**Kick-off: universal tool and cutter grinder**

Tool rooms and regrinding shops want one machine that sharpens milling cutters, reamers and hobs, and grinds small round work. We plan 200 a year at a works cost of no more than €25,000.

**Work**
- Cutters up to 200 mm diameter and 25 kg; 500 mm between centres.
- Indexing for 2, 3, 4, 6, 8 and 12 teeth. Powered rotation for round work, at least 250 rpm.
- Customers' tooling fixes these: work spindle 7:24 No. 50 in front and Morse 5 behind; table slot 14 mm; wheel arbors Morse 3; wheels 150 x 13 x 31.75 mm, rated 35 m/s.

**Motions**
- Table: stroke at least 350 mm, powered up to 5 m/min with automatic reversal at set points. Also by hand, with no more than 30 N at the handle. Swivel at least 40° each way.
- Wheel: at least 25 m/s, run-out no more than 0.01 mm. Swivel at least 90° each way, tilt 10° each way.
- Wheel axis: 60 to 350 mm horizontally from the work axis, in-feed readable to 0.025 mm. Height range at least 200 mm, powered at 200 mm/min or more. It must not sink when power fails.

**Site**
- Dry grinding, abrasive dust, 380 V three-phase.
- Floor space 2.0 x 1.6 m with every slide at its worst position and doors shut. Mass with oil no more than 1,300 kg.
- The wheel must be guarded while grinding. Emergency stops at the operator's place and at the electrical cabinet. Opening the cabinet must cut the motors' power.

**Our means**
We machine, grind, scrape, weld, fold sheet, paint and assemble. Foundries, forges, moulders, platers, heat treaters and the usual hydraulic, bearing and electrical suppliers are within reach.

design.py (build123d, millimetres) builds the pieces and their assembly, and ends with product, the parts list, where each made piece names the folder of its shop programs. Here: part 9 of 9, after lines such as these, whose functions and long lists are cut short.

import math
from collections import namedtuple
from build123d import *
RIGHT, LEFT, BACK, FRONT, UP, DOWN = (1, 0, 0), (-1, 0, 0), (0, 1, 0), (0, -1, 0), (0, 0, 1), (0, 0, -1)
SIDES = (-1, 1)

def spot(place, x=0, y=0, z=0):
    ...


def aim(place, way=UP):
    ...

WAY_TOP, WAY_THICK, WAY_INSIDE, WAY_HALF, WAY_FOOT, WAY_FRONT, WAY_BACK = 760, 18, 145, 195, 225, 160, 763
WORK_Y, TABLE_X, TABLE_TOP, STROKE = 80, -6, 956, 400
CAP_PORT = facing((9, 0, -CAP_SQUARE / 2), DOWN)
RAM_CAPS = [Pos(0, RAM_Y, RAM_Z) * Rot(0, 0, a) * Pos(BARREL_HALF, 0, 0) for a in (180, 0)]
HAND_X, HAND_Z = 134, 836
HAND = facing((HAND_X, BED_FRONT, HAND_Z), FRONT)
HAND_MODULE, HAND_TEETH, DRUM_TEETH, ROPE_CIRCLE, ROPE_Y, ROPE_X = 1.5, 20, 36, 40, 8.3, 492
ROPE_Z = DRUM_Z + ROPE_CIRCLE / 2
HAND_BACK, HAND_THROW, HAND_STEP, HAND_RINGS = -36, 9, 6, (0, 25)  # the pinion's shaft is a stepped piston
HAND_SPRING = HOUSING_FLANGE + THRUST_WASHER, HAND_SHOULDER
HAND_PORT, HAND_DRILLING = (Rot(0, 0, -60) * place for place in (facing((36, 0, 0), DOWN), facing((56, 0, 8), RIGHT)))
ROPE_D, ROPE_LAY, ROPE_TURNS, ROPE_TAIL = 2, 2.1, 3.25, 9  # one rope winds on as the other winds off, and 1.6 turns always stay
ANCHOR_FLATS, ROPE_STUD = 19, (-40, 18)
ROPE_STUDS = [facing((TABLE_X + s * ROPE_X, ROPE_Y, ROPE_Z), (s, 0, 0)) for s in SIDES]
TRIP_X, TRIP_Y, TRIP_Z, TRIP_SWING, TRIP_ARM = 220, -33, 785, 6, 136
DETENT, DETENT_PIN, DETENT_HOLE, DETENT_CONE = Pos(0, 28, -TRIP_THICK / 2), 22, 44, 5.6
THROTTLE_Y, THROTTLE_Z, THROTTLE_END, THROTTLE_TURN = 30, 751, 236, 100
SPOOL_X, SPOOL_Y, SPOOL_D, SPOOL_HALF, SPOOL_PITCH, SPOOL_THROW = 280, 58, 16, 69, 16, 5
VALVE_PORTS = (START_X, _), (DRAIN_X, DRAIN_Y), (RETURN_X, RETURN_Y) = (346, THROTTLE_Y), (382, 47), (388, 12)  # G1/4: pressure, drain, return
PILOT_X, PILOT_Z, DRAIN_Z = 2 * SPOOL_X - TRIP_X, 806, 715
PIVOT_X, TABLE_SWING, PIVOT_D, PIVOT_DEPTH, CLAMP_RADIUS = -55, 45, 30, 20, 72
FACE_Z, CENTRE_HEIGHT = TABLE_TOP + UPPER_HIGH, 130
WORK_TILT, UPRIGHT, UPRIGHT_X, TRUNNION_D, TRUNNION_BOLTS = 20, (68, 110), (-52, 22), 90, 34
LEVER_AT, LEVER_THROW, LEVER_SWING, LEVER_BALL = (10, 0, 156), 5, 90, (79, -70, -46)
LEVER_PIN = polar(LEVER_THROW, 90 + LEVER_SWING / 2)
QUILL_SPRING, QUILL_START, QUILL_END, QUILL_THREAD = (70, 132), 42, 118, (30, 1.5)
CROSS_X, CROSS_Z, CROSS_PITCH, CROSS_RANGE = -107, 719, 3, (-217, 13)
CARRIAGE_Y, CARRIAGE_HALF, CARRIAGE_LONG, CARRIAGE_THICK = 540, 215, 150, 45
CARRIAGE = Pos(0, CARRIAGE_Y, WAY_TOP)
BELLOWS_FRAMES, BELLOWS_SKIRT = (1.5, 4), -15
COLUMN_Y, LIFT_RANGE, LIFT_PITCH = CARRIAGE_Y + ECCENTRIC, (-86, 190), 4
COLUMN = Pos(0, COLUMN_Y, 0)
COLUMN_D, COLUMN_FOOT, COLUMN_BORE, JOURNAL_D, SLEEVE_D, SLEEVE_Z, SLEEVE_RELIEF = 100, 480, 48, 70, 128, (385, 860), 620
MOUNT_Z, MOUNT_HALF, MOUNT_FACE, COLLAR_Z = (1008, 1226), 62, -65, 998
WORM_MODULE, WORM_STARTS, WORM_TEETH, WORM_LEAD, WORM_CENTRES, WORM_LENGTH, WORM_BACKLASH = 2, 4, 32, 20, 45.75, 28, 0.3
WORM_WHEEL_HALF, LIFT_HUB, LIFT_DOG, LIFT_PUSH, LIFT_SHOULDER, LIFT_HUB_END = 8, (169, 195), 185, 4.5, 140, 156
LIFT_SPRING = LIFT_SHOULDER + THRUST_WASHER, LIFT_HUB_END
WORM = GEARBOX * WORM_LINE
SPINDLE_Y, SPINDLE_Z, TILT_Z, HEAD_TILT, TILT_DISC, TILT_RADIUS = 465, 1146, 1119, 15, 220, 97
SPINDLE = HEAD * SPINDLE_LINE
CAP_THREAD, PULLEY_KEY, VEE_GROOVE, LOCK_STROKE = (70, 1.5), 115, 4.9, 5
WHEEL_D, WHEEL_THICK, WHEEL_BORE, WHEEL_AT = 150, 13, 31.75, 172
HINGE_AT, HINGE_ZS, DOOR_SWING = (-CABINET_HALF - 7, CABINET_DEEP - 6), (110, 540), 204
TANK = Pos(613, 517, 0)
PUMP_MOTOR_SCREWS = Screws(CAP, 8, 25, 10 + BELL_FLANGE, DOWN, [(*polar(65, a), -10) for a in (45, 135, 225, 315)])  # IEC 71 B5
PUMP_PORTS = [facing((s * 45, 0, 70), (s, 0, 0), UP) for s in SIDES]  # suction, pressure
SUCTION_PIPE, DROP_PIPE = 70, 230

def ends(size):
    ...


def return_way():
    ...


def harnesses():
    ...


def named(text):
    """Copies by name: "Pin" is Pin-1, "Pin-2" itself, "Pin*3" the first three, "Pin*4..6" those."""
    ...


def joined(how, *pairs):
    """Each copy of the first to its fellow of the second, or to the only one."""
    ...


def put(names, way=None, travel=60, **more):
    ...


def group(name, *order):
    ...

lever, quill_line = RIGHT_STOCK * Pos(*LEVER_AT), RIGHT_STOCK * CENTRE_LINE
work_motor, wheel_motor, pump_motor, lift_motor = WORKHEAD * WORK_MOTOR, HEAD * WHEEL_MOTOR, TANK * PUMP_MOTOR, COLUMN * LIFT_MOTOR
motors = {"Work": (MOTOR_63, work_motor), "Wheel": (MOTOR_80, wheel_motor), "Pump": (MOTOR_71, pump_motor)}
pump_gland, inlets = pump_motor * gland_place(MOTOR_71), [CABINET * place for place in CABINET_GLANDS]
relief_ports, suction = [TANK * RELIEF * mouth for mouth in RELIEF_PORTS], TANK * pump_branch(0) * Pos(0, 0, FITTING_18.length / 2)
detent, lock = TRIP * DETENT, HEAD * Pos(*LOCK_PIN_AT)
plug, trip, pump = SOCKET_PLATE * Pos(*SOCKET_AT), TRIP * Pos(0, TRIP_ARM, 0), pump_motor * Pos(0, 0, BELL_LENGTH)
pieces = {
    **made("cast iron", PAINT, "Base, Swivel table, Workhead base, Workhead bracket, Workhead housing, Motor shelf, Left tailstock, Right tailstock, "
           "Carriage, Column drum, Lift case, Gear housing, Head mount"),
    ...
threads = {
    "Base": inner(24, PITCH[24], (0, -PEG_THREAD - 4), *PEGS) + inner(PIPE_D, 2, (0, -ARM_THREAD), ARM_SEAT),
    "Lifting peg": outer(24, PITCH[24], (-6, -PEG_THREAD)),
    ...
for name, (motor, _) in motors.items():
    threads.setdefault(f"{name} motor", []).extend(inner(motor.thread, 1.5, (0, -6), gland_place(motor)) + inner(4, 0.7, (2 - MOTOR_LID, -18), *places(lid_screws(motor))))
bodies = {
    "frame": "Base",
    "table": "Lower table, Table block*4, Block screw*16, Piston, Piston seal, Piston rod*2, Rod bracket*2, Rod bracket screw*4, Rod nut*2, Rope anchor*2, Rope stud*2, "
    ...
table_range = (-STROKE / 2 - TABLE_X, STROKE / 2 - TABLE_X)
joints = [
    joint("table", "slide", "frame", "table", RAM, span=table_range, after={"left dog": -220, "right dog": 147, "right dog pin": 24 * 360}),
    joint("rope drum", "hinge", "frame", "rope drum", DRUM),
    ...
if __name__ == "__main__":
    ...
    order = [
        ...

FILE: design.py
        group("tank", put("Tank trough"), put("Tank nut, Tank nut*3..4, Tank nut-6", DOWN), put("Tank baffle", LEFT, 250), put("@left wall", LEFT), put("@right wall", RIGHT), put("Drain boss", LEFT),
              put("Handle plate, Handle bail", FRONT), put("Handle plate-2, Handle bail-2", BACK), put("Drain plug", LEFT), put("Sight glass", RIGHT), put("Sight glass nut", LEFT),
              put("Lid gasket", UP), put("Gasket washer*6", UP)),
        group("tank lid", put("Tank lid"), put("Bulkhead fitting*3", DOWN), put("Bulkhead nut*3", UP), put("Filler cap, Hose end*4..6", UP),
              group("relief block", put("Relief plate"), put("Check valve", FRONT), put("Gauge", LEFT), put("Relief pipe fitting*3", DOWN)),
              put("@relief block", UP), put("Relief screw*4", UP), put("Relief valve", BACK),
              group("pump set", put("Pump motor, Pump motor shaft"), put("Coupling motor hub, Coupling spider, Coupling pump hub", DOWN), put("Bell housing", DOWN, 90),
                    put("Pump, Pump shaft", DOWN), *[put(f"Pump screw-{k}", path=[(0, 0, -30), aim(pump, (s * 40, 0, 0))]) for k, s in enumerate(SIDES, 1)], put("Gland", aim(pump_gland))),
              put("@pump set", UP, 200),
              *[put(f"Pump motor screw-{k}", path=[(0, 0, 26), aim(pump_motor, (x / 3, y / 3, 0)), (0, 0, 220)]) for k, (x, y, _) in enumerate(PUMP_MOTOR_SCREWS.seats, 1)],
              put("Suction elbow", aim(pump, LEFT)), put("Pump elbow", aim(pump, RIGHT)), put("Suction pipe, Pump pipe, Supply pipe, Drop pipe*2", DOWN), put("Strainer, Return pipe", DOWN),
              put("Return filter", DOWN)),
        put("@tank", RIGHT), put("@tank lid", UP, 360), put("Tank screw*6", UP),
        *[put(names, aim(place, BACK), 30) for k, (name, (_, place)) in enumerate(motors.items(), 1) for names in (f"{name} motor lid", f"Motor lid screw*{2 * k - 1}..{2 * k}")],
        put("Side cover", LEFT), put("Cover screw*4", LEFT), put("Side cover-2", RIGHT), put("Cover screw*5..8", RIGHT),
        put("Hose end*3", DOWN), put("Pressure hose", RIGHT), put("Return hose", RIGHT), put("Drain hose", RIGHT),
    ]

    product = {
        "name": "Universal tool and cutter grinder",
        "yearly": 200,
        "pieces": {name: {**piece, **({"threads": threads[name]} if name in threads else {})} for name, piece in pieces.items()},
        "bodies": {name: named(text) for name, text in bodies.items()},

        "joins": [
            *joined("glue", ("Name plate", "Base"), ("Chart plate", "Bed"), ("Door seal", "Cabinet door")),
            # Thread locker, where a thread is turned both ways; retaining compound for the lever's rod
            *joined("glue", ("Drum stud", "Bed"), ("Piston rod*2", "Piston"), ("Set screw-6", "Lift handwheel"), ("Lift nut, Lift case", "Nut tube"),
                    ("Table handle, Cross handle, Lift handle", "Table handwheel, Cross handwheel, Lift handwheel"), ("Spindle lock screw", "Head body"),
                    ("Arm pipe, Arm elbow", "Arm socket"), ("Arm post", "Arm elbow"), ("Lamp foot", "Lamp bracket"), ("Lever rod", "Lever hub")),
            *joined("linked", ("Table rope*2", "Rope drum")),  # each rope runs on, under "cables", to its stud, and winds on and off
            *joined("snap", ("Duct lid*3, Riser lid", "Duct*3, Riser duct"), ("Cable sleeve", "Cabinet shell")),
            *joined("crimp", ("Hose end*6", "Pressure hose, Drain hose, Return hose"),
                    # cutting rings and olives, closed on their pipes by the nuts
                    ("Cylinder pipe fitting*4", "Left cylinder pipe, Right cylinder pipe"), ("Suction elbow, Strainer", "Suction pipe"), ("Pump elbow", "Pump pipe"),
                    ("Relief pipe fitting*3", "Supply pipe, Pump pipe, Drop pipe"), ("Bulkhead fitting*3", "Supply pipe, Drop pipe-2, Return pipe"),
                    ("Lubricator, Way oil tee", "Way oil feed pipe"), ("Way oil tee, Way oil elbow", "Way oil cross pipe"),
                    ("Throw-out fitting*2", "Throw-out tube"), ("Return filter", "Return pipe")),
            *joined("weld", ("Box end*2, Box collar, Weld boss*7..8", "Box shell"), ("Cabinet end, Cabinet floor, Hinge pin half*2, Weld boss*5, Weld boss-9", "Cabinet shell"),
                    ("Switch bracket", "Cabinet floor"), ("Weld boss-10", "Socket plate"), ("Weld boss-11", "Side panel"), ("Hinge eye half*2, Weld boss-6", "Cabinet door"),
                    ("Tank left side, Tank right side, Tank baffle, Handle plate*2", "Tank trough"), ("Drain boss", "Tank left side"), ("Work guard band", "Work guard")),
            *joined("clamp", ("Bellows clip*2", "Bellows cuff*2"), ("End stop*4", "Device rail"), ("End stop*5..6", "Device rail-2"), ("End stop*7..8", "Device rail-3")),
            *joined("press", ("Reversing lever, Valve rotor", "Lever pin"), ("Throttle stop pin", "Throttle spool"), ("Rod wiper*2", "Rod gland*2"), ("Hole cap*4", "Bed"),
                    ("Bed dowel*4", "Base"), ("Table pivot", "Lower table"), ("Cross stop pin", "Cross bed"), ("Drum stop pin", "Carriage"), ("Quill pin", "Lever hub"),
                    ("Bellows cuff*2", "Column drum, Column collar"), ("Swing pin*2", "Column drum"),
                    ("Arm pin*2", "Arm socket"), ("Index ring, Nose bearing inner, Tail bearing inner", "Work spindle"),
                    ("Tail bearing outer", "Workhead housing"), ("Work motor pulley", "Work motor shaft"), ("Motor pulley", "Wheel motor shaft"),
                    ("Spindle bearing inner*4", "Wheel spindle"), ("Lift motor gear", "Lift motor shaft"), ("Spline gear", "Spline nut"), ("Spline bush", "Nut tube"),
                    ("Spline pin, Lift bearing inner", "Lift screw"), ("Spline pin", "Spline shaft"), ("Lift wheel pin", "Worm shaft"), ("Tilt pivot", "Head body"),
                    ("Index collar, Lift bearing outer, Worm bearing outer", "Gear housing"), ("Coupling motor hub", "Pump motor shaft"), ("Coupling pump hub", "Pump shaft"),
                    ("Column collar", "Column"), ("Panel nut*4", "Box shell"), ("Panel nut*5..8", "Cabinet shell"),
                    ("Tank nut, Tank nut*3..4, Tank nut-6", "Tank trough"), ("Tank nut-2, Tank nut-5", "Tank left side, Tank right side")),
        ],
        "joints": joints,
        "stops": [{"joint": name, "at": at, "between": named(pair)} for name, span, pair in (
            ("table", table_range[:1], "Piston, Cylinder cap"), ("table", table_range[1:], "Piston, Cylinder cap-2"),
            ("reversing spool", [-SPOOL_THROW], "Reversing spool, Spool plug"), ("reversing spool", [SPOOL_THROW], "Reversing spool, Valve block"),
            ("throttle", (0, THROTTLE_TURN), "Throttle stop pin, Throttle flange"), ("lift clutch", (-LIFT_PUSH, 0), "Set screw-6, Index collar"),
            ("throw-out", [0], "Hand pinion, Hand housing"), ("throw-out", [HAND_THROW], "Table handwheel, Hand housing"),
            ("reversing lever", TRIP_SWING, "Reversing lever, Bed"), ("table swivel", TABLE_SWING, "Swivel bolt, Lower table"),
            ("workhead tilt", WORK_TILT, "Workhead tilt screw, Workhead bracket"), ("quill lever", (-LEVER_SWING, 0), "Lever hub, Lever screw"),
            ("cross slide", CROSS_RANGE, "Carriage, Cross stop pin"), ("column swing", [0], "Swing pin, Drum stop pin"), ("column swing", [-180], "Swing pin-2, Drum stop pin"),
            ("lift", LIFT_RANGE, "Column, Column key"), ("head tilt", HEAD_TILT, "Head tilt screw, Head mount"),
            ("door", [DOOR_SWING], "Hinge eye half, Cabinet shell")) for at in ends(span)],
        "loops": [{"between": ["quill", "quill lever"], "at": spot(lever, *LEVER_PIN, -20), "axis": UP, "type": "slot", "along": BACK},
                  {"between": ["drum", "spline nut"], "at": spot(COLUMN, z=SLEEVE_Z[0]), "axis": UP}],
        "couples": [
            {"follows": "rope drum", "drive": "table", "ratio": 360 / math.pi / ROPE_CIRCLE, "cable": True},
            {"follows": "table handwheel", "drive": "rope drum", "ratio": -DRUM_TEETH / HAND_TEETH, "between": named("Hand pinion, Rope drum")},  # while the throttle is at stop
            {"follows": "work motor", "drive": "work spindle", "between": named("Work motor pulley, Work pulley"), "belt": "Work belt-1"},
            {"follows": "wheel motor", "drive": "wheel spindle", "between": named("Motor pulley, Spindle pulley"), "belt": "Wheel belt-1"},
            {"follows": "cross slide", "drive": "cross handwheel", "ratio": -CROSS_PITCH / 360, "between": named("Cross nut, Cross screw")},
            {"follows": "lift", "drive": "lift screw", "ratio": LIFT_PITCH / 360, "between": named("Lift nut, Lift screw")},
            {"follows": "lift worm", "drive": "lift screw", "ratio": WORM_TEETH / WORM_STARTS, "between": named("Worm shaft, Worm wheel")},
            {"follows": "lift motor", "drive": "lift screw", "ratio": -1, "between": named("Lift motor gear, Spline gear")},
        ],
        "followers": [{"joint": "detent", "between": named("Detent pin, Reversing lever"), "toward": 1}],
        "springs": [
            {"copy": "Detent spring-1", "from": ["frame", spot(detent, z=-DETENT_HOLE)], "to": ["detent", spot(detent, z=-DETENT_PIN)]},
            {"copy": "Quill spring-1", "from": ["quill", spot(quill_line, z=QUILL_SPRING[0])], "to": ["right tailstock", spot(quill_line, z=QUILL_SPRING[1])]},
            {"copy": "Lift wheel spring-1", "from": ["lift wheel spring", spot(WORM, z=LIFT_SPRING[0])], "to": ["lift wheel", spot(WORM, z=LIFT_SPRING[1])]},
            {"copy": "Pinion spring-1", "from": ["pinion spring", spot(HAND, z=HAND_SPRING[0])], "to": ["table handwheel", spot(HAND, z=HAND_SPRING[1])]},
            {"copy": "Lock spring-1", "from": ["wheelhead", spot(lock, z=-8)], "to": ["spindle lock", spot(lock, z=LOCK_STROKE)]},
            {"copy": "Way bellows-1", "from": ["frame", (0, WAY_BACK - BELLOWS_FRAMES[1], WAY_TOP + 43)], "to": ["carriage", spot(CARRIAGE, 0, CARRIAGE_LONG + BELLOWS_FRAMES[0], 43)]},
            {"copy": "Column bellows-1", "from": ["drum", spot(COLUMN, z=SLEEVE_Z[1])], "to": ["column", spot(COLUMN, z=COLLAR_Z)]},
        ],
        # Mains: 3 x 380 V 50 Hz, 5 A (3.15 kW connected; the four motors give 1.74 kW); 4 x 1.5 to terminals X0, and on through the isolator Q0 and the main breaker D1, 10 A.
        # Door interlock B3: Y3, 2 x 0.34; it feeds D1's undervoltage release only while it sees the door, so an open door, a broken lead or a dead supply trips D1.
        # Wheel motor 1.1 kW, 2.5 A: breaker Q1, contactors K1 and K2 (S15 picks the direction), X1, four wires of 1.5 through the drum and a conduit.
        # Work motor 0.18 kW, 0.6 A: breaker Q2, contactors K3 and K4, X2, 4 x 0.75 in a conduit through the table.
        # Lift motor 90 W, 0.4 A: breaker Q3, contactors K5 and K6 (only while a button is held), X3, 4 x 0.75 inside the base; its screw locks itself.
        # Pump motor 0.37 kW, 1.1 A: breaker Q4, contactor K7, X4, the socket on the base, 4 x 1.5 to the power pack.
        # Control: 24 V DC, 5 A from the supply G1 behind breaker F1, which is fed ahead of D1; its 0 V is earthed; coils 0.13 A each, pilot lamps H1 to H4.
        # Both stop buttons, S16 on the cabinet and S9 on the box, lie in series before every coil; nothing starts again when they are let out.
        # Button box S1 to S12: terminals Y1 and Y2, 14 wires of 0.5 and an earth through the pipe arm.
        # Lift limit switches B1 and B2: Y3, 2 x 0.34 each, in series with the coils of K6 and K5; the lower, B1, breaks when it sees the column, B2 when it no longer does.
        # Work lamp 24 V, 1.7 A: switch S12, Y3, two wires of 0.75 beside the wheel motor's, then its own cord.
        # Earth block E1: every motor, the base, the socket plate, the button box, the cabinet, its side panel and its door.
        "cables": [
            *[{"d": ROPE_D, "finish": "steel", "through": [["table", spot(stud, z=ROPE_STUD[0]), (-s, 0, 0)], ["rope drum", (HAND_X, ROPE_Y + s * ROPE_LAY / 2, ROPE_Z), (-s, 0, 0)]]}
              for s, stud in zip(SIDES, ROPE_STUDS)],
        ],
        "harnesses": harnesses(),
        "drives": [
            {"joint": "table", "by": named("Cylinder barrel, Piston"), "rated": 1200, "peak": 1200, "speed": 100},  # 20 bar on 603 mm2
            {"joint": "lift screw", "by": named("Lift motor, Lift motor shaft"), "rated": 9, "peak": 16, "speed": 420},
            {"joint": "wheel spindle", "by": named("Wheel motor, Wheel motor shaft"), "rated": 2.5, "peak": 5.5, "speed": 24400},
            {"joint": "work spindle", "by": named("Work motor, Work motor shaft"), "rated": 5.2, "peak": 11, "speed": 1900},
            {"joint": "pump", "by": named("Pump motor, Pump motor shaft"), "rated": 2.5, "peak": 5.5, "speed": 8220},
        ],
        "tools": [{"on": "Swivel table-1", "at": (TABLE_X, WORK_Y, FACE_Z + CENTRE_HEIGHT), "payload_kg": 30},
                  {"on": "Wheel arbor-1", "at": spot(SPINDLE, z=WHEEL_AT), "payload_kg": 1}],
        "fills": [{"in": "Tank trough-1", "of": "mineral oil", "litres": 28}],
        "order": order,
        "show": [
            {"light": True, "seconds": 0.3},
            {"move": {"left dog": -129, "right dog": 116, "quill lever": -LEVER_SWING, "lift clutch": -LIFT_PUSH}, "seconds": 0.6},
            {"move": {"lift handwheel": 360, "lift screw": 360 * WORM_STARTS / WORM_TEETH}, "seconds": 0.5},
            {"move": {"lift clutch": 0}, "seconds": 0.1},
            {"move": {"quill lever": 0, "cross handwheel": 14400, "lift screw": 5400, "wheel spindle": -1440, "pump": 720,
                      "throttle": THROTTLE_TURN, "throw-out": HAND_THROW, "reversing lever": TRIP_SWING, "reversing spool": -SPOOL_THROW}, "seconds": 1.3},
            {"move": {"table": 150, "reversing lever": -TRIP_SWING, "lift screw": 0, "wheel spindle": -2880, "work spindle": 360, "pump": 1440}, "seconds": 1.2},
            {"move": {"reversing spool": SPOOL_THROW, "wheel spindle": -3000, "work spindle": 390, "pump": 1500}, "seconds": 0.1},
            {"move": {"table": -150, "reversing lever": TRIP_SWING, "wheel spindle": -5040, "work spindle": 900, "pump": 2520}, "seconds": 1.8},
            {"move": {"table": 0, "reversing lever": 0, "reversing spool": 0, "throttle": 0, "cross handwheel": 0, "throw-out": 0,
                      "table swivel": 10, "head swivel": 30, "head tilt": 10, "workhead swivel": 25}, "seconds": 1.3},
        ],
        "spec": {
            "grams": 1150000,  # without oil
            "size": [1450, 1140, 1720], "volts": 380, "watts": 3150,
            "mates": [["Work spindle-1", "SK50 spindle"], ["Work spindle-1", "MT5 socket"], ["Wheel spindle-1", "MT3 socket"], ["Swivel table-1", "T-slot 14"],
                      ["Head body-1", "T-slot 12"], ["Lower table-1", "T-slot 10"], ["Wheel motor-1", "IEC 80 B14 motor"], ["Bell housing-1", "IEC 71 B5 bell"],
                      ["Bell housing-1", "SAE A mount"], ["Box panel-1", "22 hole"]],
            "loads": [{"on": "Swivel table-1", "newtons": 300, "way": DOWN}, {"in": "Cylinder barrel-1", "bar": 20}],
            "work": [{"drive": "table", "by": "fluid", "out": "table", "travel": STROKE, "newtons": 500, "rated": 1200},
                     {"drive": "cross handwheel", "by": "hand", "out": "cross slide", "travel": CROSS_PITCH, "newtons": 200}],  # in one turn
            # Oil: strainer, pump (8.2 l/min), relief valve (20 bar) and check valve, pressure hose, start hole, reversing spool, one end of the cylinder;
            # from its other end through the spool, the metering slits, the return hose and the filter behind the baffle.
            # At stop the pump idles through the throttle's groove and the drain hose.
            "flows": [
                {"of": "oil", "bar": 0, "in": spot(suction, z=SUCTION_PIPE + 40), "out": spot(pump * PUMP_PORTS[0], z=-8), "bore": 13},
                *[{"of": "oil", "bar": 20, "in": spot(pump * PUMP_PORTS[1], z=-6), "out": spot(cap * CAP_PORT, z=-10), "bore": 4,
                   "open": {"throttle": THROTTLE_TURN, "reversing spool": s * SPOOL_THROW}} for s, cap in zip(SIDES, RAM_CAPS)],
                {"of": "oil", "bar": 20, "in": spot(pump * PUMP_PORTS[1], z=-6), "out": (DRAIN_X, DRAIN_Y, DRAIN_Z), "open": {"throttle": 0}, "shut": {"throttle": THROTTLE_TURN}},
                {"of": "oil", "bar": 20, "in": (START_X, THROTTLE_Y, DRAIN_Z), "out": spot(HAND * HAND_DRILLING, z=-40), "open": {"throttle": THROTTLE_TURN}},
                {"of": "oil", "bar": 20, "in": spot(RAM_CAPS[0] * CAP_PORT, z=-10), "out": spot(TANK, *(return_way()[-1] + (0, 0, 5))),
                 "open": {"throttle": THROTTLE_TURN, "reversing spool": SPOOL_THROW}},
            ],
        },
    }
